We want to start experiments on remote rescue work, and for that we need one robot that we build and repair ourselves. It should be a rescue robot with two arms, driven from another room. It has to travel through buildings, get over debris, and do a person's jobs when it arrives: turn valves, open doors, use hand tools. We only need the one this year, but students will break it, so a damaged joint has to be replaceable in the lab.

It must get through doors 800 mm wide with its arms drawn in, and move sideways and turn on the spot in front of a panel. A quarter of a metre per second is fast enough. Floors will be rough, and it should be able to get onto a 180 mm stair. Each arm should reach at least 0.75 m from shoulder to fingertips and hold 2 kg in the closed hand at full stretch. Keep the whole thing under 65 kg so that a few of us can lift it. One charge should last an hour and a half of mixed work, and changing the battery mustn't need tools. The operator can't see the robot, so we need distances all round, and pictures ahead, of the ground in front and from each hand. There must be a stop on the robot and one by radio; either one kills all motion but leaves the computer and sensors running. It works indoors, in the dry.

The institute's workshop can turn, mill, weld, bend sheet and tube, print and mould small plastic parts, and we have the usual outside suppliers for castings, gears, laser cutting, composites, heat treatment, circuit boards and coatings.

The designer's answer:

**What the brief asks of the machine**

I take the full 65 kg as the design mass, so each of four feet carries 159 N. When one foot is in the air, a neighbouring leg can carry half the weight, 319 N. I also let that land on one wheel, with half as much sideways. For the arms the worst case is both held straight out, with 2 kg in each hand.

**Wheels on legs**

Tracks would cross the debris, but they skid to turn and can't move sideways. A two-legged walker falls whenever the stop is pressed. I choose four legs, each ending in a steered pair of driven wheels: it rolls where it can and steps where it must.

Each leg has pitch axes at hip, knee and ankle, then steering. A sideways hip axis would add 4 x 0.855 = 3.4 kg of servos, plus brackets, and the mass limit has no room for that. I leave it out, so the stance can't be widened.

The hips stand 620 mm apart lengthwise and 470 mm across. Over the wheels' screw heads the robot is 693 mm wide, and 726 mm while the wheels steer round. An 80 mm wheel radius at 33 rpm gives 0.28 m/s. Turning a pair by scrubbing alone would take about 159 N x 0.8 x 0.07 m = 9 N m, more than the steering servo's 6.3, so the controller must roll the two wheels in opposite directions.

Rigid legs would lift a foot off every bump. I make thigh and shank into flat leaf springs, with about 24 N/mm at a folded leg's foot. That is an estimate to be tested; standing load then bends a leg by 7 mm, and bumps of that order leave every foot loaded. The leaves are 7075, 6 mm thick in front and 8 mm on the longer rear legs. A joint's peak of 66 N m bends the 92 mm waist of a front leaf with 66,000 / (92 x 6² / 6) = 120 MPa. 7075 yields at about 500, but fatigue at the countersunk screw holes must still be worked out. Carbon laminate would save about 2 kg of 4.5. The brakes may need that mass, but the laminate's bolted ends would have to be tested first. I paint the leaves, because anodising shortens fatigue life.

**Bought joints, one kind of fork**

Separate motors, reducers, bearings and encoders for 56 axes would be a project of their own. I buy complete servos, 24.9 kg in all: 200 W for hips, knees and two shoulder axes, 100 W for ankles, shoulder yaw and elbows, 20 W for wheels, steering, waist and wrists, and smaller ones for fingers and scanner.

Most pitch joints hang in a fork. One cheek is screwed to the output horn, the other runs on a 6801 bearing at the servo's back, so the output bearing doesn't carry side load alone. The servos stay undrilled, and a broken one comes out with screws once the bonded idler side is off. On a large horn, eight M3 at 3.3 kN pass 8 x 3.3 x 0.2 x 15 = 79 N m by friction on dry faces, over the 66 peak; stronger knees need this sum again.

Torque needed against rating:
- Knee: 159 N on the rear shank's longest lever, 0.296 m, is 47 N m, over the rated 44. A step from a deep crouch asks about 68 by estimate: over even the 66 peak, which is itself an estimate. Half the weight on that longest lever would ask 94, so in a step the controller must keep the ankle within 0.23 m of the knee, measured level. A knee that gives way drops the robot, so each needs a stronger servo or a gear stage, rated for that limit at the full 65 kg: 65 x 9.81 / 2 x 0.23 = 73 N m.
- Hip: 44 N m holds a foot 0.28 m ahead of its axis, but in a step only 44 / 319 = 0.14 m. If the stair needs more, the hips must be stronger too; that has to be worked out before release.
- Ankle: 25 N m holds 83 N of push at the floor, 0.302 m below.
- Shoulder pitch and roll: 19.6 N x 0.697 m = 13.7 N m for the load and about 22 for the arm, so 36 of 44.
- Elbow and shoulder yaw: about 19 of 25.
- Wrist: about 6.2 of 6.3 in pitch, and 3.9 in yaw. Roll sees the same load as pitch when the wrist is bent square.
- Fingers: 2 kg held by friction at 0.6 needs 8 N from each of four. At 172 mm that is 1.4 N m of the base servo's 2.8.

**Torso, waist and hands**

Seven axes per arm let the elbow move aside while the hand stays on a valve. If the base leans 10 degrees sideways with both loaded arms out, the waist must hold about 16 N m. A 20 W servo alone gives 6.3; through 32 and 96 teeth it gives 6.3 x 3 x 0.95 = 18. The mast rides on a crossed-roller ring, since a servo's own bearing shouldn't carry both arms. Steel posts stop it at 92 degrees each way, and an encoder on the mast's axis shows which of its turns the servo is in.

A two-finger gripper would save 0.56 kg a hand, but I want opposed pairs that close round a drill handle. Four fingers have two joints each and soft tips that curl round what they hold.

**Seeing without an operator nearby**

A nodding scanner would need no slip ring, but it stops and reverses at each end. Mine spins endlessly about an upright axis, with supply and data through a slip ring. Three cameras look ahead and to both sides of ahead, one looks down in front, one sits in each palm and one looks through the belly.

**Power and stopping**

I budget 220 W on average, and a fifth of the charge should stay in the cells. A 22.2 V, 16 Ah battery would then last 1.3 hours, so I fit 20 Ah for 0.5 kg more: 22.2 x 20 x 0.8 / 220 = 1.6 hours, before the brakes' share. It lies at the rear, against the arms. The pack stands 80 mm tall, so its cradle has a thin floor and is screwed down beside the pack, not under it. That leaves 5.5 mm between strap and hatch. Two knurled nuts open the hatch; strap and plug come off by hand.

A contactor feeds all drives. The red button and the radio receiver's contact lie in series with its coil, so either cuts every servo. Computer and sensors branch off ahead of it. Each drive feed has its own fuse.

**How a single robot gets made**

Tooling for castings or mouldings can't pay for one robot. Forks, bridges and leaves are milled from plate; I keep nearly all of them flat, so two set-ups do, and the bridges take more for the threads in their ends. The frame's rails and the mast are sawn slotted profile, whose slots let covers and trays be shifted. Tray, lids and arm shells are laser-cut sheet, folded where needed. Head shells and electrical covers are printed.

Printed rims would be lighter, but their spokes would see an estimated 29 MPa of PETG's 35 in the one-wheel step, and a break there can tip the robot. I turn the rims from aluminium bar and mill five spokes, which see about 58 MPa of 240, for 1 kg more in all.

**Leads across moving joints**

Cables run in the open, so a student can replace one. In the legs they cross hip, knee and ankle near the axis. The arms have free loops with slack for the full range; I ask for a bend radius of 3.5 diameters there, and by estimate a few wrist leads fall to 3.1 with two joints at their ends. Those loops are still too tight and must be redrawn. Each hand has its own 12 V lead with a plug on the forearm, so it can be built and soldered at the bench.

**Putting it together**

The frame comes first, then the floor tray, wired on the bench and screwed on from below. Legs are built complete and hung under the cross rails. Waist, mast and lids follow, then the battery, the arms between the shoulder plates, and the head. In every fork the idler cheek goes on last, because it finds its place on the bearing.

**Check against the brief**

The model that follows has no brakes, finger locks or stronger knees yet. They hold up its release, and so do the battery that must feed the brakes, the hips' open sum, the tight wrist leads and the controller's limits.

- 800 mm door, arms in: met, 693 mm, and 726 mm while steering.
- Sideways and on the spot: met, steering turns 90 degrees each way.
- Speed: met, 0.28 m/s at rated speed for the 0.25 asked.
- Rough floor: to be tested. Stepping over debris waits for the stronger knees.
- 180 mm stair: missed until the knees, and if need be the hips, are stronger, then to be tested. With hips at 600 mm a folded front leg lifts its wheels 206 mm, but the step asks more than the knee's peak and balance is unproven. Trials need a slack line from above to catch it.
- Reach: met, 272 + 262 + 50 + 75 + 172 = about 830 mm for the 750 asked.
- 2 kg a hand: not shown. It is within every rating on paper as drawn, but wrist pitch has almost no margin and the masses are estimates, so the hand must be weighed with its leads, and tested. Brakes and finger locks may add only 0.1 / (9.81 x 0.125) = 0.08 kg at the finger joints, 0.125 m out; beyond that, wrist pitch needs a stronger servo. Held between the fingertips' pads it would need about 8 N m, over the rating.
- Mass: at the limit as drawn, missed with brakes and knees. The pieces come to about 62.3 kg and the leads to 2 or 3 by estimate. With 3 it is already 0.3 kg over; with 2 it leaves 65 - 62.3 - 2 = 0.7 kg for 35 brakes, four knees and the cells that feed the brakes. What they weigh beyond that must be saved elsewhere before release, and the loads on the arms worked out again.
- 1.5 hours: open. On paper 20 Ah gives 1.6 as drawn, but that margin rests on a guess: the 220 W is still to be tested. Brakes held open draw power too, and 20 Ah leaves them only 22.2 x 20 x 0.8 / 1.5 - 220 = 17 W, so the battery must be sized again with them.
- Battery change without tools: met.
- Stops: missed. Either one cuts every servo and leaves computer and sensors on, but the servos have no brakes, so the robot sinks onto its knee pads and the arms drop. Hips, knees, ankles, wheels, waist and arm joints need brakes that spring shut when the contactor opens, and the fingers must hold their load unpowered. The scanner stays on but stops turning. Does the buyer want it to keep turning, though that is motion?
- Distances and pictures: provided; what the body hides is to be tested.
- Driven from another room: a wireless router is fitted; its range through walls is to be tested.
- Valves, doors, hand tools: unproven. Wrist roll is rated 6.3 N m; how stiff are the buyer's valves and door handles?
- Joint replaceable in the lab: met, though the idler cheek's bond must be broken and renewed.
- Indoors, dry: met. Nothing is sealed.

Other weak spots: with the wrist pitched far over, the palm would pinch a lead beyond 70 degrees of yaw, so the controller keeps yaw under that. The controller, not the structure, keeps the limbs apart. Both limits must be programmed and proven before release.

design.py (build123d, millimetres) builds the pieces and their assembly, and ends with product, the parts list, where each made piece names the folder of its shop programs. Its other words: bodies: what moves as one, the first standing still; joins: how the copies of a body hold; joints: a tree, each at 0 in the pose drawn; stops: copies that meet at the end of a range; couples: gears, screws, belts and cables; rolls: how it runs on the floor; cables: drawn only; order: each copy with the way it comes from, and how far; show: about six seconds of the product at work; along: threaded on before the wire is fixed; yearly: how many are made in a year; spec: the ratings, loads, sizes and flows of such a product; drives: what moves each axis; tools: tool points with their payload; balances: it walks, flies, swims or balances. Part 1 of 5:

FILE: design.py
"""Momaro: a rescue robot on four sprung legs with steered wheel pairs, with two seven-axis arms and a spinning scanner.

It faces -x, and its left side is -y."""

from collections import defaultdict, namedtuple
from contextlib import contextmanager
from math import acos, asin, atan2, cos, degrees, hypot, pi, radians, sin, tan

from build123d import *


# ---------------------------------------------------------------- sizes

# Metric screws: pitch, clearance hole (ISO 273), and the counterbore and countersink for M3.
PITCH = {2.5: 0.45, 3: 0.5, 4: 0.7, 5: 0.8, 6: 1, 8: 1.25}
CLEAR = {2.5: 2.9, 3: 3.4, 4: 4.5, 5: 5.5, 6: 6.6, 8: 9}
CORE = {2.5: 2.05, 3: 2.5, 4: 3.3, 5: 4.2, 6: 5, 8: 6.8}
SINK_D, SINK_DEPTH, COUNTERSINK_D, COUNTERSUNK_BY = 6.5, 3.5, 6.8, 0.04
TAPPING_D, TAPPING_PILOT = 2.9, 2.3
LEAD_IN, END_CHAMFER = 0.3, 0.5

Size = namedtuple("Size", "width corner horn circle bolts across reach bridge cheek_r screw screws_at")
LARGE = Size(width=54, corner=5, horn=44, circle=30, bolts=8, across=30, reach=41, bridge=8, cheek_r=25, screw=4, screws_at=(-19, 0, 19))
SMALL = Size(width=42, corner=4, horn=34, circle=22, bolts=4, across=20, reach=43, bridge=6, cheek_r=19, screw=3, screws_at=(-14, 14))
Servo = namedtuple("Servo", "name model size length rows grams rated peak rpm")
LONG_ROW = 80
# Peak torques are estimates, about 1.5 times rated
SERVO_200 = Servo("Servo 200 W", "Dynamixel Pro H54-200-S500-R servo, 24 V 200 W, 502:1", LARGE, 126, (LONG_ROW,), 855, 44, 66, 33)
SERVO_100 = Servo("Servo 100 W", "Dynamixel Pro H54-100-S500-R servo, 24 V 100 W, 502:1", LARGE, 108, (LONG_ROW, LARGE.across), 732, 25, 37, 33)
SERVO_20 = Servo("Servo 20 W", "Dynamixel Pro H42-20-S300-R servo, 24 V 20 W, 304:1", SMALL, 84, (SMALL.across,), 340, 6.3, 9, 33)
HORN_PROUD, HORN_T, SERVO_THREAD = 2, 9, 8
PILOT_D, PILOT_H, PILOT_HOLE = 10, 2, 10.1
REAR_SQUARE = 26
SOCKET_FROM_REAR, SOCKET_W, SOCKET_DEPTH, PLUG_PITCH = 8, 19, 6, 6
CHEEK_T = 6
PIN_D, PIN_L, PIN_HOLE = 4, 12, 8  # spring pins ISO 8752
IDLER_BORE, IDLER_D, IDLER_W = 12, 21, 5  # bearing 6801
IDLER_SEAT, STUB_D = IDLER_D + 0.03, IDLER_BORE + 0.01
STUB_FLANGE_D, STUB_FLANGE_T, STUB_SHOULDER_D, STUB_SHOULDER_H = 45, 3, 14.5, 4
STUB_L = STUB_SHOULDER_H + IDLER_W

# Dynamixel MX servos with idler disc and side frame.
Mx = namedtuple("Mx", "name model length height foot grams rated peak rpm")
MX_106 = Mx("Servo MX106", "Dynamixel MX-106R servo, 12 V, 225:1, with idler and side frame", 65, 46, -1, 153, 2.8, 8.4, 45)
MX_64 = Mx("Servo MX64", "Dynamixel MX-64R servo, 12 V, 200:1, with idler and side frame", 61, 41, 1, 126, 2, 6, 63)
MX_W, MX_NOSE, MX_SPAN, MX_PROUD, MX_HORN, MX_CIRCLE, MX_FOOT = 40, 13, 52, 3, 28, 22, 23
MX_BOSS, MX_RECESS = 25.4, 8
MX_FOOT_HOLES = (0, 22)
MX_FACE_HOLES = [(x, y) for x in (16, 42) for y in (-15, 15)]

HIP_X, LEG_Y = 310, 235
THIGH_L = {"front": 228, "rear": 290}
SHANK_L = {"front": 210, "rear": 284}
# A folded leg has about 24 N/mm at the foot; a step bends the front leaves with 96 MPa and the rear ones with 65.
SPRING_T = {"front": 6, "rear": 8}
SPRING_W, SPRING_WAIST, SPRING_END, ANKLE_SEAT_T = 106, 92, 20, 6
CLAMP_T = 2
BUMP_AT, BUMP_L, BUMP_W, BUMP_T = 210, 40, 60, 8
FORK_H = LARGE.reach + LARGE.bridge
KNEE_OFFSET = FORK_H - LARGE.width / 2
ANKLE_OFFSET = FORK_H + ANKLE_SEAT_T + LARGE.width / 2
FOOT_H = 222
FOOT_L, FOOT_W, FOOT_T, FOOT_BLOCK_L, FOOT_BLOCK_H, FOOT_SCREWS, FOOT_EYE_D, FOOT_EYE_Z = 104, 40, 6, 15, 16, 64, 5, 10
CARRIER_T, CARRIER_SINK, CARRIER_TIES = 12, 4, [(-15, 27), (15, 27)]
CARRIER_H = FOOT_H - FORK_H - SERVO_20.length - FOOT_T
WHEEL_R, RIM_R, RIM_LIP_R, RIM_DEPTH, RIM_T, RIM_SPOKES = 80, 52, 55, 66, 12, 5
HUB_D, HUB_T, HUB_SPIGOT = 30, 2, 5
MOUNT_T, MOUNT_BOLTS, MOUNT_HEAD_HOLE = 9, 56, 10.5

# Slotted profiles, 40 series with 8 mm slots and 20 series with 6 mm slots.
Profile = namedtuple("Profile", "size slot lip room shoulder depth floor core")
P40 = Profile(size=40, slot=8.2, lip=3, room=20, shoulder=8.2, depth=13, floor=10.4, core=6.8)
P20 = Profile(size=20, slot=6.2, lip=1.8, room=11, shoulder=3.3, depth=6, floor=5.6, core=4.2)
P40_CORNERS, RAIL_THREAD, RAIL_KEY_HOLE, MAST_THREAD = 30, 24, 7, 18

# Base; z is measured from the top of its floor.
BASE_W, POST, POST_H, FLOOR_T, BEND_R = 300, 20, 50, 2, 2
RAIL_Y = (BASE_W - P40.size) / 2
RAIL_Z = POST_H + P40.size / 2
DECK_Z = POST_H + P40.size
LONG_RAIL_L, CROSS_RAIL_L, MEMBER_L = 2 * HIP_X - P40.size, 604, 278
POST_X, PANEL_SCREW_IN, POST_THREAD = (-266, -90, 90, 266), 6, 8
PANEL_L, PANEL_T, VENT_PITCH, VENT_Z = 540, 2, 73, 29
SWITCH_AT, LAMP_AT = (-30, 31), (20, 31)
TRAY_L, TRAY_W, TRAY_H, TRAY_LIP = 558, 2 * RAIL_Y + POST + 2 * PANEL_T, 49.5, 17
GROMMET_HOLE, GROMMET_Y, GROMMET_Z = 24, 100, 24
LID_T, LID_W, LID_END, MAST_HOLE = 2, 296, 300, 58
FRONT_LID_SCREWS, REAR_LID_SCREWS = (-270, -110), (-70, 225)
STOP_AT, RESET_AT, BEACON_AT, LID_GROMMETS, AERIAL_X = (258, 60), (258, -60), (88, -92), [(-4, -48), (-4, 48)], 257
BEACON_D, BUTTON_DEPTH = 64, 34
# One opening lies over fuses, plug and battery, and has a bay for the fingers behind the battery
HATCH_X, HATCH_L, HATCH_W, HATCH_LAP, HATCH_BAY_L, HATCH_BAY_W, HATCH_EAR = 132, 200, 188, 6, 22, 64, 8
HATCH_STUDS = [(HATCH_X - HATCH_L / 2 - HATCH_EAR, 0), (HATCH_X + HATCH_L / 2 + HATCH_BAY_L + HATCH_EAR, 0)]
FAN_Y, FAN_W, FAN_T, FAN_HOLES, AIR_SLOT, AIR_SLOT_PITCH = (-46, 0, 46), 40, 10, 32, (24, 4.5), 7
HANDLE_W, HANDLE_H, HANDLE_BAR, HANDLE_STAND = 120, 76, 14, 22

# Electrics on the floor: length, width, height, places and turn. The battery lies at the rear, against the arms' weight
Box3 = namedtuple("Box3", "length width height places turn", defaults=[0])
BATTERY = Box3(76, 180, 80, [(190, 0)])
BATTERY_PLUG_L, BATTERY_PLUG_W, BATTERY_PLUG_H, BATTERY_PLUG_NOSE, BATTERY_PLUG_BAIL, BATTERY_SOCKET_AT = 24, 36, 14, 8, 22, (32, 60)
HAND_CONVERTER = Box3(40, 60, 22, [(-10, -68), (-10, 68)], 90)
COMPUTER_CONVERTER = Box3(28, 60, 22, [(-194, 125)], 90)
SENSOR_CONVERTER = Box3(28, 60, 22, [(224, 125)], 90)
SCANNER_CONVERTER = Box3(28, 60, 22, [(-32, 0)])
POWER_X = 128
CONTACTOR = Box3(36, 64, 43, [(POWER_X, 56)])
MAIN_FUSE = Box3(22, 46, 26, [(POWER_X, -3)])
LOGIC_FUSE = Box3(22, 40, 18, [(POWER_X, -36)], 90)  # on the terminal cover
RECEIVER = Box3(40, 56, 20, [(254, 62)])
ROUTER = Box3(30, 116, 30, [(250, -28)])
UNITS = {"Hand converter": HAND_CONVERTER, "Computer converter": COMPUTER_CONVERTER, "Sensor converter": SENSOR_CONVERTER, "Contactor": CONTACTOR,
         "Main fuse": MAIN_FUSE, "Scanner converter": SCANNER_CONVERTER, "Stop receiver": RECEIVER, "Router": ROUTER}
TERMINAL_Z, TERMINAL_L, TERMINAL_LAND, BOARD_STUD_H = 22, 12, 16, 5
LUG_L, LUG_T, LUG_D = 28, 2.5, 10
BAR_W, BAR_T, BAR_R, BAR_SLOPE, BAR_CRANK = 15, 3, 3, 30, 22  # copper links of 45 mm2
COVER_H, COVER_WALL, COVER_PLAY, COVER_WING_W, COVER_WING_Z, COVER_BOSS = 42, 2, 0.5, 17, 11, 8
COVER_SCREWS, COVER_PORT = [(POWER_X + s * 15.5, y) for s, y in ((-1, -20), (1, -20), (1, 92.5))], (POWER_X - 13, 12)
COMPUTER, COOLER_H = Box3(170, 170, 1.6, [(-181, 0)]), 42
COMPUTER_HOLES = [(COMPUTER.length / 2 - u, v - COMPUTER.width / 2) for u, v in ((6.35, 10.16), (163.83, 33.02), (6.35, 165.1), (163.83, 165.1))]  # Mini-ITX
PORTS, PORT_DEPTH = [(x, z) for x in range(32, -60, -17) for z in (6, 14)], 6
FUSE_BOARD = Box3(76, 176, 1.6, [(68, 0)])
FUSE_BOARD_HOLES = [(x, y) for x in (-32, 32) for y in (-82, 0, 82)]
FUSE_PITCH, FUSE_OUTLET_X, FUSE_STUD_Y, SMALL_OUTLET, HAND_OUTLET, BEACON_OUTLET = 9, 28, 80, 1, 6, -7
BUS_BOARD = Box3(64, 36, 1.6, [(28, -108), (28, 108)])
BUS_BOARD_HOLES = [(-27, -13), (27, 13)]
BUS_USB_Y, BUS_PLUG_Y, BUS_LEVELS, BUS_SPACER = 5, (3, -9), 3, 12
STANDOFF_L, STANDOFF_D = 8, 4.2  # a clinch nut M3 takes the same hole
Spacer = namedtuple("Spacer", "flats length male female")
SPACERS = {"Board spacer": Spacer(5, BUS_SPACER, 6, 7), "Computer spacer": Spacer(6, STANDOFF_L - FLOOR_T, 4, 5)}
CRADLE_FLOOR, CRADLE_WALL, CRADLE_H, CRADLE_SCREWS, CRADLE_BOSS, STRAP_W, STRAP_T = 5, 2.5, 30, (50, 194), 12, 25, 1.5
BELLY_CAMERA_AT = (-80, 0)
CAMERA_L, CAMERA_W, CAMERA_T, CAMERA_SCREWS, LENS_D, LENS_H = 40, 24, 12, 30, 14, 6
XT60_W, XT60_T, XT60_L, XT60_NOSE = 16, 8, 18, 7  # each half of the hand's plug, with its sheath
TIES, TIE_STAND = {"Cable tie": 11.6, "Twin cable tie": 8.8, "Loom tie": 20.4, "Plug tie": XT60_T}, 4  # the loop of each
FEED_TIE_Y, THIGH_TIE, SHANK_TIE, ARM_TIE, FOREARM_TIES, LOOM_TIE_Y, LOOM_TIE_Z = 128, (-100, 30), (90, 30), 160, (70, 128), 11.6, 400

# Waist, round a crossed-roller ring RU85, driven through a spur pair
WAIST_X = -90
RING_BORE, RING_SPLIT, RING_D, RING_W, RING_INNER_CIRCLE, RING_OUTER_CIRCLE = 55, 85, 120, 15, 65, 105
RING_SINK_D, RING_SINK = 9.5, 5.4
WAIST_BOLTS, WAIST_PLATE_T, RING_SEAT = (70, 150), 10, 2
RING_Z = POST_H + WAIST_PLATE_T - RING_SEAT
MODULE, WHEEL_TEETH, PINION_TEETH, GEAR_T, BACKLASH, GEAR_EFFICIENCY = 1.5, 96, 32, 5, 0.07, 0.95
WAIST_RATIO, WAIST_CENTRES = WHEEL_TEETH / PINION_TEETH, MODULE * (WHEEL_TEETH + PINION_TEETH) / 2
MAST_Z = SERVO_20.length + GEAR_T
MAST_FOOT_D, MAST_FOOT_T, MAST_PILOT_D, MAST_PILOT = 80, MAST_Z - RING_Z - RING_W, RING_BORE - 0.05, 3
WAIST_RECESS, ENCODER_D, ENCODER_SCREWS, ENCODER_FLANGE, ENCODER_BACK, ENCODER_GAP, MAGNET_D, MAGNET_T = 4, 22, 32, 3, 6, 1.5, 6, 3
WAIST_STOP, DOG_L, DOG_W, DOG_Z, DOG_ROOT_R, WAIST_POST_R, WAIST_POST_D, WAIST_POST_H = 92, 69, 10, 3, 48, 66, 10, 20
WAIST_POST_ANGLE = radians(WAIST_STOP) + asin((DOG_W + WAIST_POST_D) / 2 / WAIST_POST_R)
WAIST_POSTS = [(-WAIST_POST_R * cos(WAIST_POST_ANGLE), s * WAIST_POST_R * sin(WAIST_POST_ANGLE)) for s in (-1, 1)]

# Torso.
MAST_L = 341
SHOULDER_X, SHOULDER_Y, SHOULDER_Z = -92, 190, 490
TORSO_T, SHOULDER_PLATE_L, ADAPTER_T = 6, 284, 8
PITCH_SERVO_Y = SHOULDER_Y - LARGE.width / 2 - ADAPTER_T - (SERVO_200.length + HORN_PROUD) / 2
GUSSET_Z = SHOULDER_Z - LARGE.width / 2 - TORSO_T
GUSSET_T, GUSSET_BOLTS, GUSSET_SCREWS = 8, (-50, -120), (-4, 8, 20)
CHEST_T, CHEST_W, CHEST_X, CHEST_H, CHEST_R, CHEST_CURL, CHEST_LIP, CHEST_TAB, CHEST_TAB_L = 2, 160, -58, 140, 38, 80, 8, 36, 46
CHEST_NECK, CHEST_CORNER, CHEST_SCREWS, CLINCH_HOLE = 8, 20, [(-20, -10), (-20, 10)], 5.4
CHEST_FOOT_X, CHEST_FOOT_L, CHEST_FOOT_HOLE = -SHOULDER_X - P40.size / 2, 22, 12
CHEST_BENDS = CHEST_R + BEND_R + CHEST_T
CHEST_TONGUE = (CHEST_FOOT_X - CHEST_X - CHEST_T - CHEST_BENDS * (1 - cos(radians(CHEST_CURL)))) / sin(radians(CHEST_CURL))
CHEST_FOOT_Z = -CHEST_H - CHEST_BENDS * sin(radians(CHEST_CURL)) - CHEST_TONGUE * cos(radians(CHEST_CURL))
NECK_L, BRACE_L, NECK_BOLTS, NECK_THREAD, NECK_PLATE_T = 168, 106, (28, 92), 14, 2

# Arms and hands.
UPPER_ARM_L, FOREARM_L, ELBOW_OFFSET = 272, 262, 30
ELBOW_EYE_X, ELBOW_RING_R, ELBOW_SCREWS, ELBOW_PINS, ELBOW_SPARE = 36, 16, (-54, 0, 54), (-27, 27), (-108, 108, 180)
ELBOW_EAR, PLUG_H = 18, 16
SHELL_T, SHELL_R, SHELL_PLAY, SHELL_SEAM, SHELL_PORT, SHELL_SLOT = 2, 3, 0.1, 0.5, 20, (18, 5)
UPPER_SHELL_TOP = FORK_H + 4
UPPER_SHELL_L = UPPER_ARM_L - LARGE.width / 2 - 1 - UPPER_SHELL_TOP
TONGUE_W, TONGUE_L, TONGUE_R = 42, 50, 5
STRIP_L, STRIP_W, STRIP_AT = 44, 12, UPPER_SHELL_L - 7
WRIST_FORK_H = SMALL.reach + SMALL.bridge
FORE_SHELL_L = FOREARM_L - WRIST_FORK_H - 3 - FORK_H
WRIST_PLATE, WRIST_PLATE_T, WRIST_PLATE_SCREWS = 60, 4, 51
WRIST_L = SMALL.width + 2 * WRIST_PLATE_T
FINGER_X, FINGER_Y, PHALANX_L = 31, 52, 75
PALM_W, PALM_L, PALM_WAIST, PALM_NOTCH, FINGER_SEAT_L, FINGER_SEAT_Z = 100, 2 * FINGER_Y + 60, 54, 48, 36, SMALL.bridge + 3
HAND_BOARD = Box3(68, 13, 1.6, [(7, 19)])
HAND_BOARD_HOLES, HAND_BOARD_SPACER, HAND_LID_SPACER = [(-20, 2), (5, 2)], 2, 6
HAND_INLETS, HAND_OUTLETS, HAND_OUTLET_Y = [(29.5, 0), (21.5, 0)], (-28, -12, -2.5, 13), -1.2
BOX_FLOOR, BOX_WALL, BOX_PLAY, BOX_LID_T, BOX_SLOTS, BOX_BUS_Y = 1, 1.2, 0.2, 1.5, (-31, 17), -4
BOX_H = BOX_FLOOR + HAND_BOARD_SPACER + HAND_BOARD.height + HAND_LID_SPACER
GRIP_AT, GRIP_L, GRIP_W, GRIP_SCREWS, GRIP_SQUEEZE = (31, -12), 23, 10, 15, 0.94  # the box's grip on the hand's lead
LINK_T, LINK_R, LINK_WEB, LINK_WEB_X = 2, 14.5, 44, 20.5
HOLDER_H, HOLDER_FLOOR, HOLDER_W, DOVETAIL_X, DOVETAIL_W = 12, 6, 48, 11, 36
FIN_L, FIN_W, FIN_ROOT, FIN_TIP, FIN_WALL, FIN_RIB_PITCH = 62, 19, 42, 4, 1.6, 10
PAD_L, PAD_W, PAD_T = 56, 14, 1.5
LINK_PAD, PALM_PAD = (LINK_WEB - 2, MX_SPAN - 6), (80, PALM_WAIST - 4)

# Head; z is measured from the top of the neck.
CAGE_H, CAGE_FOOT_R, CAGE_FOOT_T, CAGE_RING, CAGE_RING_T, CAGE_X, STRUT_D = 77, 43, 8, 72, 7, -10, 8
BOWL_H, BOWL_FLARE, BOWL_R, BOWL_X, BOWL_WALL = 50, 22, 83, -13, 3
CAGE_SCREW_R, DECK_SCREW_R = 66, 84
PANORAMA, PANORAMA_Z = (135, 180, 225), 36
HEAD_DECK_T = 3
SCAN_BORE, SCAN_D, SCAN_W = 35, 47, 7  # bearing 6807
SCAN_SEAT = SCAN_D - 0.06
USB_HUB, HUB_CONVERTER = Box3(20, 44, 12, [(50, 10)]), Box3(20, 44, 12, [(-50, 10)])
SLIP_D, SLIP_H, SLIP_ROTOR, SLIP_PEGS, SLIP_BUSH_D, SLIP_BUSH_L = 62, 27, 30, 53, 7, 8
SLIP_Z, SLIP_SCREW_Z = BOWL_H - SCAN_W - 1 - SLIP_H, -3
SPINDLE_D, SPINDLE_FLANGE, SPINDLE_L, SPINDLE_FLAT, SPINDLE_PILOT_D, SPINDLE_PILOT_L = 10, 4, 59, 4.5, MX_RECESS - 0.03, 1.5
ROTOR_D, ROTOR_T, ROTOR_NECK_D, ROTOR_NECK, ROTOR_CIRCLE, ROTOR_THREAD, ROTOR_WIRE_R = 45, 9, 38, 1, 36, 6, (SPINDLE_D + SCAN_BORE) / 4
SPINDLE_FIT, SPINDLE_FLAT_FROM, ROTOR_SEAT, ROTOR_WIRE_D = SPINDLE_D - 0.03, SPINDLE_FLANGE + 1, SCAN_BORE + 0.01, 9
HOUSING_FROM, HOUSING_L, HOUSING_W, HOUSING_H, HOUSING_CORNER, HOUSING_WALL, HOUSING_FLOOR = -84, 200, 88, 84, 20, 2, 7
HOUSING_SCREWS, DRIVER_HOLE, CAP_T, SCANNER_PLATE_T = (78, 36), 7, 12, 5
SCANNER_W, SCANNER_H, SCANNER_SCREWS = 62, 87, 40
IMU_X, IMU_SCREWS = 60, 24

# Thin-wall cables by their diameter: one core of 25 mm2; two of 4, 2.5, 1.5 and 0.75 mm2; thin pairs or one core of 1.5 mm2; single wires.
MAIN, HAND_LEAD, HAND_FEED, FEED, BRANCH, SIGNAL, WIRE = 9, 8, 6.5, 5.5, 4, 3, 2
USB, ETHERNET, CAMERA_LEAD = 3.5, 4.5, 2.5
CABLE_BEND = 3 * MAIN
# The loops that elbow and wrist yaw flex at each move: how far they stand off their plugs, and the elbow's from the arm's middle
FLEX_STAND, ELBOW_LOOP = 50, 96
# Slack for the whole range: the mast's looms bow sideways, the upper arm's feeds hang under the shoulder, and the hand's leads arch over it
WAIST_BOW, FEED_SAG, HAND_ARCH = 130, {"left": 290, "right": 260}, 156
YAW_LOOP, WRIST_LOOP, FINGER_LOOP = 190, {"left": 74, "right": 96}, 50  # how far these loops stand off their links

KNEE_SHUT = {"left front": 2, "right front": 2, "left rear": 1.5, "right rear": -1}
THIGH_POSE = {"left front": 29, "right front": 34, "left rear": -23, "right rear": -20}
LIFTED_FOOT = 102
WAIST_POSE, SCANNER_POSE, FINGER_POSE = -6, 22, 6
ArmPose = namedtuple("ArmPose", "pitch roll yaw elbow wrist_roll wrist_pitch wrist_yaw")
ARM_POSE = {"left": ArmPose(-4, 9, -28, 124, -40, -60, 14), "right": ArmPose(-62, 9, 0, 140, -8, 11, 0)}


def down(angle, end):
    """The direction so many degrees outward from plumb, at the front (-1) or rear (1) end."""
    return Vector(end * sin(radians(angle)), 0, -cos(radians(angle)))


def ankle_drop(leg):
    """How far a folded leg's ankle lies below its hip."""
    kind, thigh = leg.split()[1], THIGH_POSE[leg]
    a, b = radians(thigh), radians(thigh + KNEE_SHUT[leg])
    return THIGH_L[kind] * sin(a) + KNEE_OFFSET * cos(a) - SHANK_L[kind] * sin(b) + ANKLE_OFFSET * cos(b)


HIP_Z = WHEEL_R + FOOT_H + ankle_drop("left rear")
FLOOR_Z = HIP_Z + LARGE.width / 2 + MOUNT_T - POST_H

# ---------------------------------------------------------------- features

X, Y, Z = Vector(1, 0, 0), Vector(0, 1, 0), Vector(0, 0, 1)
ON = (Align.CENTER, Align.CENTER, Align.MIN)
UNDER = (Align.CENTER, Align.CENTER, Align.MAX)
CENTRE = [(0, 0)]


def frame(origin, x, z):
    return Location(Plane(origin=origin, x_dir=x, z_dir=z))


def top(z):
    return Pos(0, 0, z)


def underside(z):
    return frame((0, 0, z), X, -Z)


def grid(dx, dy, x=0, y=0):
    """The corners of a rectangle, or its two ends where one side is 0."""
    return sorted({(x + i * dx / 2, y + j * dy / 2) for i in (-1, 1) for j in (-1, 1)})


def circle_of(d, count, start=0, x=0):
    return [(x + d / 2 * cos(radians(start + k * 360 / count)), d / 2 * sin(radians(start + k * 360 / count))) for k in range(count)]


def horn_holes(size):
    return circle_of(size.circle, size.bolts, 22.5 if size is LARGE else 0)


def span(servo):
    """Twice the way from a servo's middle to the face of its horn."""
    return servo.length + HORN_PROUD


def cheek_faces(servo):
    """Where a fork's idler cheek and horn cheek begin, from the servo's middle."""
    return HORN_PROUD - span(servo) / 2 - STUB_SHOULDER_H, span(servo) / 2


def drill(face, points, d, depth):
    """Holes into a face whose z points out of the piece."""
    with Locations(face), Locations(*points):
        Cylinder(d / 2, depth, align=UNDER, mode=Mode.SUBTRACT)


def tap(face, points, d, depth):
    """Blind threads, with the tap drill's run-out."""
    drill(face, points, d, depth)
    drill(face, points, CORE[d], depth + 3 * PITCH[d])


def counterbore(face, points, depth, sink=SINK_DEPTH):
    drill(face, points, CLEAR[3], depth)
    drill(face, points, SINK_D, sink)


def countersink(face, points, d, mouth):
    with Locations(face), Locations(*points):
        Cone(d / 2, mouth / 2, (mouth - d) / 2, align=UNDER, mode=Mode.SUBTRACT)


def sunk_holes(face, points, depth):
    """Holes for countersunk M3."""
    drill(face, points, CLEAR[3], depth)
    countersink(face, points, CLEAR[3], COUNTERSINK_D)


def pilot_hole(thickness):
    """The hole that centres a plate on a servo's horn, with a lead-in from both sides."""
    drill(top(thickness), CENTRE, PILOT_HOLE, thickness)
    for face in (top(thickness), underside(0)):
        countersink(face, CENTRE, PILOT_HOLE, PILOT_HOLE + 2 * LEAD_IN)


def block(at, length, width, height, mode=Mode.ADD):
    with Locations(at):
        Box(length, width, height, align=ON, mode=mode)


def disc(at, d, height, mode=Mode.ADD):
    with Locations(at):
        Cylinder(d / 2, height, align=ON, mode=mode)


def rims(part, z, d):
    """The round edges of diameter d at height z."""
    return [e for e in part.edges().filter_by(GeomType.CIRCLE) if abs(e.radius - d / 2) < 1e-3 and abs(e.arc_center.Z - z) < 1e-3]


# ---------------------------------------------------------------- bought pieces

def servo_threads(servo):
    """A Dynamixel Pro's tapped holes: face, points, thread and depth."""
    size = servo.size
    sides = [(frame(X * s * size.width / 2, Y, X * s), grid(size.across, row)) for s in (-1, 1) for row in servo.rows]
    flanks = [(frame(Y * s * size.width / 2, X, Y * s), grid(size.across, size.across)) for s in (-1, 1) if size.across in servo.rows]
    rear = (underside(HORN_PROUD - span(servo) / 2), grid(REAR_SQUARE, REAR_SQUARE))
    return [(face, points, 3, SERVO_THREAD) for face, points in (*sides, *flanks, rear)]


def horn_threads(size):
    return [(top(0), horn_holes(size), 3, SERVO_THREAD)]


def make_servo_case(servo):
    """Motor, cycloidal reducer, encoders and driver; the origin is the middle of the case, the horn is toward +z."""
    size, half = servo.size, span(servo) / 2 - HORN_PROUD
    with BuildPart() as case:
        with BuildSketch() as section:
            Rectangle(size.width, size.width)
            chamfer(section.vertices(), size.corner)
        extrude(amount=half, both=True)
        with BuildSketch(Plane.XY.offset(half - 14), Plane.XY.offset(16 - half)):  # seams of gear housing and rear cover
            add(section.sketch)
            offset(section.sketch, -0.5, mode=Mode.SUBTRACT)
        extrude(amount=-0.8, mode=Mode.SUBTRACT)
        drill(top(half), CENTRE, size.horn + 0.1, HORN_T - HORN_PROUD + 0.05)
        drill(top(half), grid(size.width - 12, size.width - 12), 4.5, 1)  # the case's own screws
        for holes in servo_threads(servo):
            drill(*holes)
        for s in (-1, 1):  # keyed sockets for supply and bus, in and out
            with BuildSketch(Plane((0, s * size.width / 2, SOCKET_FROM_REAR - half), X, Y * s)):
                Rectangle(SOCKET_W, 9)
                with Locations((SOCKET_W / 2, 0)):
                    Rectangle(3, 3)
            extrude(amount=-SOCKET_DEPTH, mode=Mode.SUBTRACT)
    return case.part


def make_servo_horn(size):
    with BuildPart() as horn:
        disc((0, 0, -HORN_T), size.horn, HORN_T)
        disc((0, 0, 0), PILOT_D, PILOT_H)
        drill(*horn_threads(size)[0])
    return horn.part


def mx_threads(mx):
    foot = frame(Y * mx.foot * MX_FOOT, X, Y * mx.foot)
    return [(foot, [(x, 0) for x in MX_FOOT_HOLES], 3, SERVO_THREAD), (top(MX_SPAN / 2 - MX_PROUD), MX_FACE_HOLES, 2.5, 7)]


def mx_horn_threads():
    return [(face, circle_of(MX_CIRCLE, 4), 2.5, 5) for face in (top(MX_SPAN / 2), underside(-MX_SPAN / 2))]


def make_mx_output():
    """Horn, shaft and idler disc."""
    with BuildPart() as output:
        Cylinder(4, MX_SPAN)
        disc((0, 0, MX_SPAN / 2 - 6), MX_BOSS, 6)
        disc((0, 0, -MX_SPAN / 2), MX_BOSS, 9)
        for z in (MX_SPAN / 2 - 2.5, -MX_SPAN / 2):
            disc((0, 0, z), MX_HORN, 2.5)
        drill(top(MX_SPAN / 2), CENTRE, MX_RECESS, 2)
        for holes in mx_horn_threads():
            drill(*holes)
    return output.part


def make_mx_case(mx):
    face = MX_SPAN / 2 - MX_PROUD
    with BuildPart() as case:
        with BuildSketch(Plane.XY.offset(face)) as section:
            with Locations((mx.length / 2 - MX_NOSE, 0)):
                Rectangle(mx.length, MX_W)
            chamfer(section.vertices(), 4)
        extrude(amount=-mx.height)
        with Locations((15, mx.foot * (MX_FOOT + MX_W / 2) / 2, 0)):
            Box(42, MX_FOOT - MX_W / 2, 34)
        Cylinder(4.05, MX_SPAN, mode=Mode.SUBTRACT)
        drill(top(MX_SPAN / 2), CENTRE, MX_BOSS + 0.1, 6.05)
        drill(underside(-MX_SPAN / 2), CENTRE, MX_BOSS + 0.1, 9.05)
        for holes in mx_threads(mx):
            drill(*holes)
        with Locations(*[(mx.length - MX_NOSE, y, 0) for y in (-8, 8)]):  # bus sockets
            Box(8, 6, 12, mode=Mode.SUBTRACT)
    return case.part


# Standard screws: head diameter, head height and key.
HEADS = {
    "Button screw": ("ISO7380", {2.5: (4.7, 1.4, 1.5), 3: (5.7, 1.65, 2), 4: (7.6, 2.2, 2.5), 5: (9.5, 2.75, 3), 6: (10.5, 3.3, 4), 8: (14, 4.4, 5)}),
    "Cap screw": ("ISO4762", {3: (5.5, 3, 2.5), 4: (7, 4, 3), 5: (8.5, 5, 4), 6: (10, 6, 5)}),
    "Countersunk screw": ("ISO10642", {3: (6.72, 1.86, 2)}),
    "Tapping screw": ("TAPPING", {TAPPING_D: (5.5, 2.4, 2)}),
    "Set screw": ("ISO4026", {4: (4, 0, 2)}),
}


def make_screw(kind, d, length):
    head_d, head_h, key = HEADS[kind][1][d]
    with BuildPart() as screw:
        disc((0, 0, -length), d, length)
        if kind == "Countersunk screw":
            Cone(d / 2, head_d / 2, head_h, align=UNDER)
        elif kind == "Button screw":
            Cone(head_d / 2, 0.7 * key, head_h, align=ON)
        elif head_h:
            disc((0, 0, 0), head_d, head_h)
        with BuildSketch(screw.faces().sort_by(Axis.Z)[-1]):
            RegularPolygon(key / 2, 6, major_radius=False)
        extrude(amount=-key / 2, mode=Mode.SUBTRACT)
    return screw.part


def make_nut(d, flats, height, collar=0):
    with BuildPart() as nut:
        with BuildSketch():
            RegularPolygon(flats / 2, 6, major_radius=False)
        extrude(amount=height)
        disc((0, 0, 0), flats - 0.4, height + collar)
        drill(top(height + collar), CENTRE, d, height + collar)
    return nut.part


def make_stepped(bore, *steps):
    """A knurled nut, clinch nut or stud, from the diameter, start and height of each step."""
    with BuildPart() as piece:
        for d, z, height in steps:
            disc((0, 0, z), d, height)
        if bore:
            Hole(bore / 2)
    return piece.part


def spacer_threads(size):
    return [(top(size.length), CENTRE, 3, size.female)]


def make_spacer(size):
    with BuildPart() as spacer:
        with BuildSketch():
            RegularPolygon(size.flats / 2, 6, major_radius=False)
        extrude(amount=size.length)
        disc((0, 0, -size.male), 3, size.male)
        drill(*spacer_threads(size)[0])
    return spacer.part


def make_ring(bore, d, width):
    """A spacer, standoff, sleeve, spring pin or bearing ring."""
    with BuildPart() as ring:
        disc((0, 0, 0), d, width)
        drill(top(width), CENTRE, bore, width)
    return ring.part


RING_THREADS = [(top(RING_W), circle_of(RING_INNER_CIRCLE, 8), 5, RING_W)]


def make_waist_inner_ring():
    with BuildPart() as ring:
        add(make_ring(RING_BORE, RING_SPLIT - 0.1, RING_W))
        drill(*RING_THREADS[0])
    return ring.part


def make_waist_outer_ring():
    with BuildPart() as ring:
        add(make_ring(RING_SPLIT, RING_D, RING_W))
        drill(top(RING_W), circle_of(RING_OUTER_CIRCLE, 8), CLEAR[5], RING_W)
        drill(top(RING_W), circle_of(RING_OUTER_CIRCLE, 8), RING_SINK_D, RING_SINK)
    return ring.part


def make_waist_encoder():
    """z = 0 lies under the waist plate; its nose reads the magnet in the mast's foot."""
    with BuildPart() as encoder:
        disc((0, 0, -ENCODER_BACK), ENCODER_D, ENCODER_BACK + RING_Z + RING_W - MAST_PILOT - ENCODER_GAP - POST_H)
        with BuildSketch():
            RectangleRounded(ENCODER_D + 4, ENCODER_SCREWS + 10, 5)
        extrude(amount=-ENCODER_FLANGE)
        drill(top(0), grid(0, ENCODER_SCREWS), CLEAR[3], ENCODER_FLANGE)
    return encoder.part


def slot_nut_threads(p):
    return [(top(-0.6), CENTRE, 5, p.lip + 0.4 * p.depth)]


def make_slot_nut(p):
    """Its sprung ball holds it under the lips of a slot that runs along x; z = 0 is the profile's face."""
    face, points, d, height = slot_nut_threads(p)[0]
    neck, wing, bottom = p.slot / 2 - 0.2, 0.42 * p.room, -0.6 - height
    half = [(neck, -0.6), (neck, -p.lip), (wing, -p.lip), (wing, -p.lip - 1.6), (p.slot / 2, bottom)]
    with BuildPart() as nut:
        with BuildSketch(Plane.YZ):
            Polygon(*[(-y, z) for y, z in half], *half[::-1], align=None)
        extrude(amount=p.size / 4, both=True)
        with Locations((p.size / 6, 0, 2.5 - p.depth)):
            Sphere(2.5)
        drill(face, points, d, height)
    return nut.part


def make_tyre():
    with BuildPart() as tyre:
        with BuildSketch(Plane.XZ) as section:
            with Locations((RIM_R + 0.05, -RIM_DEPTH)):
                Rectangle(WHEEL_R - RIM_R - 0.05, RIM_DEPTH + RIM_T + 2, align=Align.MIN)
            fillet(section.vertices().group_by(Axis.X)[-1], 20)
        revolve(axis=Axis.Z)
        drill(top(RIM_T + 2), CENTRE, 2 * RIM_LIP_R + 0.2, 4)
    return tyre.part


def make_camera():
    """Its back lies on z = 0, and it looks along +z."""
    with BuildPart() as camera:
        with BuildSketch():
            RectangleRounded(CAMERA_L, CAMERA_W, 4)
        extrude(amount=CAMERA_T)
        disc((0, 0, CAMERA_T), LENS_D, LENS_H)
        drill(top(CAMERA_T + LENS_H), CENTRE, LENS_D - 4, 1)
        drill(top(CAMERA_T), grid(CAMERA_SCREWS, 0), CLEAR[3], CAMERA_T)
    return camera.part


SCANNER_THREADS = [(underside(0), grid(SCANNER_SCREWS, SCANNER_SCREWS), 3, 7)]


def make_scanner():
    with BuildPart() as scanner:
        with BuildSketch():
            RectangleRounded(SCANNER_W, SCANNER_W, 6)
        extrude(amount=40)
        with Locations((0, 0, 40)):
            Cone(25, 28, 32, align=ON)
        disc((0, 0, 72), 59, SCANNER_H - 72)
        fillet(rims(scanner, SCANNER_H, 59), 6)
        drill(*SCANNER_THREADS[0])
    return scanner.part


IMU_THREADS = [(underside(0), grid(IMU_SCREWS, 0), 3, 7)]


def make_inertial_unit():
    with BuildPart() as unit:
        with BuildSketch():
            RectangleRounded(44, 30, 3)
        extrude(amount=14)
        drill(*IMU_THREADS[0])
    return unit.part


SLIP_ROTOR_THREADS = [(frame((-SLIP_ROTOR / 2, 0, SLIP_SCREW_Z), Y, -X), CENTRE, 4, (SLIP_ROTOR - SPINDLE_D) / 2 + 0.6)]


def make_slip_ring_stator():
    with BuildPart() as stator:
        add(make_ring(SLIP_ROTOR + 0.1, SLIP_D, SLIP_H))
        drill(top(SLIP_H), grid(0, SLIP_PEGS), SLIP_BUSH_D, SLIP_BUSH_L)
    return stator.part


def make_slip_ring_rotor():
    with BuildPart() as rotor:
        disc((0, 0, -6), SLIP_ROTOR, SLIP_H + 5)
        drill(top(SLIP_H), CENTRE, SPINDLE_D + 0.05, SLIP_H + 6)
        drill(*SLIP_ROTOR_THREADS[0])
    return rotor.part


def unit_screws(unit):
    return grid(0, unit.width - 16)


def unit_places(unit):
    return [Pos(x, y, 0) * Rot(0, 0, unit.turn) for x, y in unit.places]


def unit_threads(unit):
    return [(underside(0), unit_screws(unit), 3, 8)]


def make_unit(unit, fins=0):
    """A cased electric unit that is screwed to the floor from below."""
    with BuildPart() as case:
        with BuildSketch():
            RectangleRounded(unit.length, unit.width, 3)
        extrude(amount=unit.height)
        if fins:
            with Locations((0, 0, unit.height)), GridLocations(0, 5, 1, fins):
                Box(unit.length, 2.5, 10, mode=Mode.SUBTRACT)
        for x, y in unit_screws(unit):  # sockets
            block((x, y, unit.height - 3), unit.length - 8, 8, 3, Mode.SUBTRACT)
        drill(*unit_threads(unit)[0])
    return case.part


def make_stud_unit(unit):
    """A fuse holder or contactor, with an M6 stud at each end."""
    with BuildPart() as case:
        with BuildSketch():
            RectangleRounded(unit.length, unit.width, 3)
        extrude(amount=TERMINAL_Z)
        block((0, 0, 0), unit.length, unit.width - 2 * TERMINAL_LAND, unit.height)
        for x, y in unit_screws(unit):
            disc((x, y, TERMINAL_Z), 6, TERMINAL_L)
        drill(*unit_threads(unit)[0])
    return case.part


def board_z(board, level=0):
    """The top of a board on the floor's standoffs, or higher in a stack."""
    return STANDOFF_L - FLOOR_T + board.height + level * (BUS_SPACER + board.height)


def stud_at(unit, end):
    """The foot of an M6 stud on the main fuse, the contactor or the fuse board."""
    x, y = unit.places[0]
    if unit is FUSE_BOARD:
        return Vector(x, y + end * FUSE_STUD_Y, board_z(unit) + BOARD_STUD_H)
    return Vector(x, y + unit_screws(unit)[end > 0][1], TERMINAL_Z)


def make_ring_lug():
    """Its barrel points along x."""
    with BuildPart() as lug:
        with BuildSketch():
            SlotCenterPoint((4, 0), (0, 0), 14)
        extrude(amount=LUG_T)
        mouth = frame((LUG_L, 0, LUG_D / 2), Y, X)
        disc(mouth * top(-18), LUG_D - 0.4, 18)
        drill(mouth, CENTRE, 7, 13)
        drill(top(LUG_T), CENTRE, 6.4, LUG_T)
    return lug.part


def make_computer():
    edge = -COMPUTER.width / 2
    with BuildPart() as computer:
        block((0, 0, 0), COMPUTER.length, COMPUTER.width, COMPUTER.height)
        block((-16, 0, 0), 92, 92, COOLER_H)  # cooler
        drill(Pos(-16, 0, COOLER_H), CENTRE, 86, 12)
        disc((-16, 0, 0), 32, COOLER_H)
        block((-20, edge + 12, 0), 128, 24, 26)
        with Locations(*[(x, edge, z) for x, z in PORTS]):
            Box(13, 2 * PORT_DEPTH, 6, mode=Mode.SUBTRACT)
        for y in (56, 66):  # memory
            block((-20, y, 0), 124, 5, 32)
        drill(top(COMPUTER.height), COMPUTER_HOLES, 3.96, COMPUTER.height)
    return computer.part


def make_fan():
    with BuildPart() as fan:
        with BuildSketch():
            RectangleRounded(FAN_W, FAN_W, 4)
            Circle(FAN_W / 2 - 1.5, mode=Mode.SUBTRACT)
            Circle(9)
            with PolarLocations(13.5, 7):
                Rectangle(11, 2)
        extrude(amount=FAN_T)
        drill(top(FAN_T), grid(FAN_HOLES, FAN_HOLES), CLEAR[3], FAN_T)
    return fan.part


def tie_height(name):
    return TIE_STAND + TIES[name] / 2


def make_tie(name):
    """A cable tie on its adhesive base; the cable runs along x."""
    with BuildPart() as tie:
        block((0, 0, 0), 19, 19, 1.5)
        block((0, 0, 0), 6, 6, TIE_STAND)
        with BuildSketch(Plane.YZ):
            with Locations((0, tie_height(name))):
                Circle(TIES[name] / 2 + 1.2)
                Circle(TIES[name] / 2 + 0.05, mode=Mode.SUBTRACT)
        extrude(amount=1.8, both=True)
    return tie.part


def xt60_section(grow=0):
    """Two chamfered corners key an XT60 plug."""
    with BuildSketch(Plane.YZ) as section:
        Rectangle(XT60_W + 2 * grow, XT60_T + 2 * grow)
        chamfer(section.vertices().group_by(Axis.X)[-1], 2)
    return section.sketch


def make_hand_socket():
    """The live half, on the arm's lead; x = 0 is the mating face."""
    with BuildPart() as half:
        extrude(xt60_section(), XT60_L, dir=-X)
        extrude(xt60_section(-0.98), XT60_NOSE, dir=X)
    return half.part


def make_hand_plug():
    with BuildPart() as half:
        extrude(xt60_section(), XT60_L, dir=X)
        extrude(xt60_section(-1), XT60_NOSE, dir=X, mode=Mode.SUBTRACT)
    return half.part


def make_plug_tie():
    with BuildPart() as tie:
        block((0, 0, 0), 19, 19, 1.5)
        block((0, 0, 0), 6, 6, TIE_STAND)
        for grow, mode in ((1.2, Mode.ADD), (0, Mode.SUBTRACT)):
            extrude(top(tie_height("Plug tie")) * xt60_section(grow), 1.8, both=True, mode=mode)
    return tie.part


BATTERY_SOCKET = frame((-BATTERY.length / 2, *BATTERY_SOCKET_AT), Y, -X)


def plug_nose(tight=0):
    """Two chamfered corners key the battery's plug."""
    with BuildSketch() as nose:
        Rectangle(BATTERY_PLUG_W - 6 + tight, BATTERY_PLUG_H - 3 + tight)
        chamfer(nose.vertices().group_by(Axis.X)[-1], 3)
    return nose.sketch


def make_battery():
    with BuildPart() as battery:
        block((0, 0, 0), BATTERY.length, BATTERY.width, BATTERY.height)
        fillet(battery.edges().filter_by(Axis.Y), 3)
        extrude(BATTERY_SOCKET * plug_nose(), BATTERY_PLUG_NOSE, dir=X, mode=Mode.SUBTRACT)
    return battery.part


def make_battery_plug():
    """Both leads leave on its -x side; a finger pulls it by the bail."""
    with BuildPart() as plug:
        with BuildSketch():
            RectangleRounded(BATTERY_PLUG_W, BATTERY_PLUG_H, 2)
        extrude(amount=BATTERY_PLUG_L)
        extrude(plug_nose(0.04), -BATTERY_PLUG_NOSE)
        with BuildSketch(Plane.XZ):
            with Locations((0, BATTERY_PLUG_L)):
                RectangleRounded(30, 2 * BATTERY_PLUG_BAIL, 10)
                RectangleRounded(24, 2 * BATTERY_PLUG_BAIL - 6, 7, mode=Mode.SUBTRACT)
        extrude(amount=3, both=True)
    return plug.part


def make_battery_strap():
    """It runs round the battery and under the cradle's floor."""
    rise = BATTERY.height + CRADLE_FLOOR - 2
    with BuildPart() as strap:
        with BuildSketch(Plane.XZ):
            with Locations((0, 2 + rise / 2)):
                RectangleRounded(BATTERY.length + 2 * STRAP_T, rise + 2 * STRAP_T, STRAP_T)
                Rectangle(BATTERY.length, rise, mode=Mode.SUBTRACT)
        extrude(amount=STRAP_W / 2, both=True)
    return strap.part


PANEL_THREAD = 22  # IEC 60947-5-1 panel hole, 22.3


def button_body():
    disc((0, 0, -BUTTON_DEPTH), PANEL_THREAD - 2, BUTTON_DEPTH)
    disc((0, 0, -12), PANEL_THREAD, 12)
    disc((0, 0, 0), 30, 9)


def make_stop_button():
    with BuildPart() as button:
        button_body()
        disc((0, 0, 9), 20, 6)
        disc((0, 0, 15), 40, 12)
        fillet(rims(button, 27, 40), 7)
    return button.part


def make_reset_button():
    with BuildPart() as button:
        button_body()
        disc((0, 0, 9), 24, 11)
        fillet(rims(button, 20, 24), 3)
    return button.part


def make_beacon():
    with BuildPart() as beacon:
        disc((0, 0, -12), PANEL_THREAD, 12)
        disc((0, 0, 0), BEACON_D, 8)
        disc((0, 0, 8), 60, 30)
        fillet(rims(beacon, 38, 60), 26)
    return beacon.part


def make_rocker_switch():
    with BuildPart() as switch:
        block((0, 0, -17), 7.8, 4.8, 6)
        block((0, 0, -11), 19, 12.7, 11)
        block((0, 0, 0), 21, 15, 2)
        with BuildSketch(Plane.XZ):
            Polygon((-8.3, 2), (8.3, 2), (8.3, 5.1), (-8.3, 3.1), align=None)
        extrude(amount=5, both=True)
    return switch.part


def make_lamp():
    with BuildPart() as lamp:
        disc((0, 0, -1), 5.8, 1)
        disc((0, 0, 0), 5, 7.6)
        fillet(rims(lamp, 7.6, 5), 2.4)
    return lamp.part


def make_grommet():
    """For a wall from z = -2 to 0."""
    with BuildPart() as grommet:
        disc((0, 0, -FLOOR_T), GROMMET_HOLE, FLOOR_T)
        for z in (0, -FLOOR_T - 1.5):
            disc((0, 0, z), GROMMET_HOLE + 2.4, 1.5)
        drill(top(1.5), CENTRE, GROMMET_HOLE - 3, FLOOR_T + 3)
    return grommet.part


def make_blanking_plug():
    """Four barbed legs snap through a wall from z = -2 to 0."""
    with BuildPart() as cap:
        disc((0, 0, -HOUSING_WALL), DRIVER_HOLE - 0.1, HOUSING_WALL)
        with Locations(top(-HOUSING_WALL)):
            Cone(DRIVER_HOLE / 2 - 0.3, DRIVER_HOLE / 2 + 0.3, 2, align=UNDER)
        drill(top(0), CENTRE, DRIVER_HOLE - 1.2, HOUSING_WALL + 2)
        for turn in (0, 90):
            Box(2 * DRIVER_HOLE, 1.5, HOUSING_WALL + 2, rotation=(0, 0, turn), align=UNDER, mode=Mode.SUBTRACT)
        disc((0, 0, 0), DRIVER_HOLE + 2, 0.6)
    return cap.part


AERIAL_STUD = 10


def make_aerial(length, lean=0):
    with BuildPart() as aerial:
        disc((0, 0, -AERIAL_STUD), 5, AERIAL_STUD)
        disc((0, 0, 0), 13, 10)
        with Locations(Pos(0, 0, 11) * Rot(0, lean, 0)):
            Sphere(5)
            Cone(3.5, 2.5, length - 11, align=ON)
    return aerial.part

# ---------------------------------------------------------------- forks

def cheek_outline(size):
    base, half = size.reach + size.bridge, size.width / 2
    shoulder = size.reach - 8
    turn = atan2(half, shoulder) + acos(size.cheek_r / hypot(half, shoulder))
    x, y = size.cheek_r * cos(turn), size.cheek_r * sin(turn)
    with BuildSketch() as outline:
        with BuildLine():
            Polyline((x, -y), (shoulder, -half), (base, -half), (base, half), (shoulder, half), (x, y))
            ThreePointArc((x, y), (-size.cheek_r, 0), (x, -y))
        make_face()
        fillet(outline.vertices().group_by(Axis.X)[-1], 2)
    return outline.sketch


def bridge_screws(size):
    return [(size.reach + size.bridge / 2, y) for y in size.screws_at]


def elbow_outline():
    with BuildSketch() as outline:
        SlotCenterPoint((ELBOW_EYE_X / 2, ELBOW_OFFSET / 2), (ELBOW_EYE_X, ELBOW_OFFSET), 2 * LARGE.cheek_r)
    return outline.sketch


def elbow_ring(angles, hand=1):
    """Places on the ring round the elbow's eye."""
    return [(ELBOW_EYE_X + ELBOW_RING_R * cos(radians(a)), hand * (ELBOW_OFFSET + ELBOW_RING_R * sin(radians(a)))) for a in angles]


def bridge_pins(size):
    """A pin stands midway between each two screws of a large fork, and carries its torque."""
    screws_at = bridge_screws(size)
    return [(x, (y + v) / 2) for (x, y), (_, v) in zip(screws_at, screws_at[1:]) if size is LARGE]


def idler_seat():
    """The cheek slips over its bearing 6801 and is bonded to it; z = 0 faces the servo."""
    drill(underside(0), CENTRE, IDLER_D - 2.5, CHEEK_T)
    drill(underside(0), CENTRE, IDLER_SEAT, IDLER_W)
    countersink(underside(0), CENTRE, IDLER_SEAT, IDLER_SEAT + 2 * LEAD_IN)


def make_horn_cheek(size=LARGE):
    with BuildPart() as cheek:
        extrude(cheek_outline(size), CHEEK_T)
        pilot_hole(CHEEK_T)
        drill(top(CHEEK_T), horn_holes(size), CLEAR[3], CHEEK_T)
        if size is LARGE:
            drill(top(CHEEK_T), bridge_pins(size), PIN_D, CHEEK_T)
        drill(top(CHEEK_T), bridge_screws(size), CLEAR[size.screw], CHEEK_T)
    return cheek.part


def make_idler_cheek(size=LARGE):
    with BuildPart() as cheek:
        extrude(cheek_outline(size), CHEEK_T)
        idler_seat()
        drill(top(CHEEK_T), bridge_screws(size), CLEAR[size.screw], CHEEK_T)
    return cheek.part


def make_wrist_horn_cheek():
    return make_horn_cheek(SMALL)


def make_wrist_idler_cheek():
    return make_idler_cheek(SMALL)


def elbow_eye():
    drill(top(CHEEK_T), [(ELBOW_EYE_X, ELBOW_OFFSET)], PILOT_HOLE, CHEEK_T)
    drill(top(CHEEK_T), elbow_ring(ELBOW_SCREWS + ELBOW_SPARE), CLEAR[4], CHEEK_T)


def make_elbow_horn_cheek():
    with BuildPart() as cheek:
        extrude(elbow_outline(), CHEEK_T, dir=Z)
        pilot_hole(CHEEK_T)
        drill(top(CHEEK_T), horn_holes(LARGE), CLEAR[3], CHEEK_T)
        drill(top(CHEEK_T), elbow_ring(ELBOW_PINS), PIN_D, CHEEK_T)
        elbow_eye()
    return cheek.part


def make_right_elbow_idler_cheek():
    with BuildPart() as cheek:
        extrude(elbow_outline(), CHEEK_T, dir=Z)
        idler_seat()
        elbow_eye()
    return cheek.part


def make_left_elbow_idler_cheek():
    with BuildPart() as cheek:
        add(make_right_elbow_idler_cheek())
        mirror(about=Plane.XZ, mode=Mode.REPLACE)
    return cheek.part


def make_idler_stub():
    """It carries the bearing (m5); z = 0 lies on the servo's rear, where four countersunk screws centre it."""
    with BuildPart() as stub:
        disc((0, 0, 0), STUB_FLANGE_D, STUB_FLANGE_T)
        disc((0, 0, 0), STUB_SHOULDER_D, STUB_SHOULDER_H)
        disc((0, 0, 0), STUB_D, STUB_L)
        chamfer(rims(stub, STUB_L, STUB_D), END_CHAMFER)
        drill(top(STUB_L), CENTRE, CLEAR[5], STUB_L)
        sunk_holes(top(STUB_FLANGE_T), grid(REAR_SQUARE, REAR_SQUARE), STUB_FLANGE_T)
    return stub.part


def bridge_ends(servo, screws_at, pins_at, offset=0):
    """The threads and pin holes for two cheeks, from their places in the cheek."""
    size = servo.size
    for s, x in zip((-1, 1), cheek_faces(servo)):
        end = frame((x, 0, -size.reach), Z, X * s) * Pos(0, -offset, 0)
        tap(end, screws_at, size.screw, 4 * size.screw - 4)
        if pins_at and s > 0:
            drill(end, pins_at, PIN_D, PIN_HOLE)


def bridge_plate(servo, windows=(), window=None):
    """The plate between two cheeks: x points to the horn, z = 0 faces the servo."""
    size, (start, end) = servo.size, cheek_faces(servo)
    with BuildSketch() as outline:
        with Locations((start, 0)):
            Rectangle(end - start, size.width, align=(Align.MIN, Align.CENTER))
        for x in windows:
            with Locations((x, 0)):
                RectangleRounded(*window, 6, mode=Mode.SUBTRACT)
    extrude(outline.sketch, size.bridge)
    bridge_ends(servo, bridge_screws(size), bridge_pins(size))


def make_spring_bridge():
    with BuildPart() as bridge:
        bridge_plate(SERVO_200, [0], (62, 32))
        drill(top(LARGE.bridge), grid(LONG_ROW, LARGE.across), 3, LARGE.bridge)
    return bridge.part


def make_ankle_bridge():
    with BuildPart() as bridge:
        bridge_plate(SERVO_100, [-29, 29], (16, 34))
        counterbore(underside(0), grid(REAR_SQUARE, REAR_SQUARE), LARGE.bridge)
    return bridge.part


def make_shoulder_bridge():
    with BuildPart() as bridge:
        bridge_plate(SERVO_200, [-36, 36], (20, 30))
        pilot_hole(LARGE.bridge)
        counterbore(underside(0), horn_holes(LARGE), LARGE.bridge)
    return bridge.part


def make_elbow_bridge():
    start, end = cheek_faces(SERVO_100)
    with BuildPart() as bridge:
        block(((start + end) / 2, 0, 0), end - start, SMALL.width, LARGE.bridge)
        for x in (start + ELBOW_EAR / 2, end - ELBOW_EAR / 2):
            block((x, 0, 0), ELBOW_EAR, SMALL.width, 2 * LARGE.bridge)
        bridge_ends(SERVO_100, elbow_ring(ELBOW_SCREWS), elbow_ring(ELBOW_PINS), ELBOW_OFFSET)
        with BuildSketch(Plane.XY.offset(LARGE.bridge)):  # plug for the forearm shells
            RectangleRounded(SMALL.width, SMALL.width, 5)
        extrude(amount=PLUG_H)
        with BuildSketch():
            RectangleRounded(32, 18, 6)
        extrude(amount=LARGE.bridge + PLUG_H, mode=Mode.SUBTRACT)
        for s in (-1, 1):
            tap(frame((0, s * SMALL.width / 2, LARGE.bridge + PLUG_H / 2), X, Y * s), grid(SMALL.across, 0), 3, 7.5)
    return bridge.part


def make_wrist_bridge():
    with BuildPart() as bridge:
        bridge_plate(SERVO_20)
        pilot_hole(SMALL.bridge)
        drill(top(SMALL.bridge), horn_holes(SMALL), CLEAR[3], SMALL.bridge)
    return bridge.part


# ---------------------------------------------------------------- legs

def make_hip_mount():
    with BuildPart() as mount:
        with BuildSketch():
            RectangleRounded(120, P40.size + 4, 4)
        extrude(amount=MOUNT_T)
        with BuildSketch(Plane.XY.offset(MOUNT_T)):  # keys for the rail's slot
            with Locations(*grid(96, 0)):
                SlotOverall(20, P40.slot - 0.3)
        extrude(amount=2)
        counterbore(top(MOUNT_T), grid(LONG_ROW, LARGE.across), MOUNT_T)
        drill(top(MOUNT_T), grid(MOUNT_BOLTS, 0), 6, MOUNT_T)
    return mount.part


def leaf(length, thickness):
    """A leg's leaf, from the middle of one set of screws at x = 0 to the middle of the other."""
    end, half = length + SPRING_END, SPRING_W / 2
    with BuildSketch() as outline:
        with BuildLine():
            Polyline((SPRING_END, half), (-SPRING_END, half), (-SPRING_END, -half), (SPRING_END, -half))
            Polyline((length - SPRING_END, -half), (end, -half), (end, half), (length - SPRING_END, half))
            for s in (-1, 1):
                ThreePointArc((SPRING_END, s * half), (length / 2, s * SPRING_WAIST / 2), (length - SPRING_END, s * half))
        make_face()
        corners = outline.vertices().group_by(Axis.X)
        fillet(corners[0] + corners[-1], 6)
    extrude(outline.sketch, thickness, dir=Z)


def leaf_screws(x=0):
    return grid(LARGE.across, LONG_ROW, x)


def make_thigh(kind):
    with BuildPart() as thigh:
        leaf(THIGH_L[kind], SPRING_T[kind])
        sunk_holes(top(SPRING_T[kind]), leaf_screws() + leaf_screws(THIGH_L[kind]), SPRING_T[kind])
    return thigh.part


def make_shank(kind):
    with BuildPart() as shank:
        leaf(SHANK_L[kind], SPRING_T[kind])
        if SPRING_T[kind] > ANKLE_SEAT_T:
            block((SHANK_L[kind], 0, ANKLE_SEAT_T), LARGE.width, 2 * SPRING_W, SPRING_T[kind], Mode.SUBTRACT)
        drill(underside(0), leaf_screws(), CLEAR[3], SPRING_T[kind])
        sunk_holes(underside(0), leaf_screws(SHANK_L[kind]), ANKLE_SEAT_T)
    return shank.part


def make_front_thigh():
    return make_thigh("front")


def make_front_shank():
    return make_shank("front")


def make_rear_thigh():
    return make_thigh("rear")


def make_rear_shank():
    return make_shank("rear")


def make_bump_pad():
    with BuildPart() as pad:
        with BuildSketch():
            RectangleRounded(BUMP_L, BUMP_W, 4)
        extrude(amount=BUMP_T)
    return pad.part


def make_clamp_plate():
    with BuildPart() as plate:
        with BuildSketch():
            RectangleRounded(2 * SPRING_END, SPRING_W - 8, 5)
        extrude(amount=CLAMP_T)
        drill(top(CLAMP_T), leaf_screws(), CLEAR[3], CLAMP_T)
    return plate.part


FOOT_EYES = frame((0, FOOT_W / 2, FOOT_EYE_Z), X, Y), grid(FOOT_L - FOOT_BLOCK_L, 0)
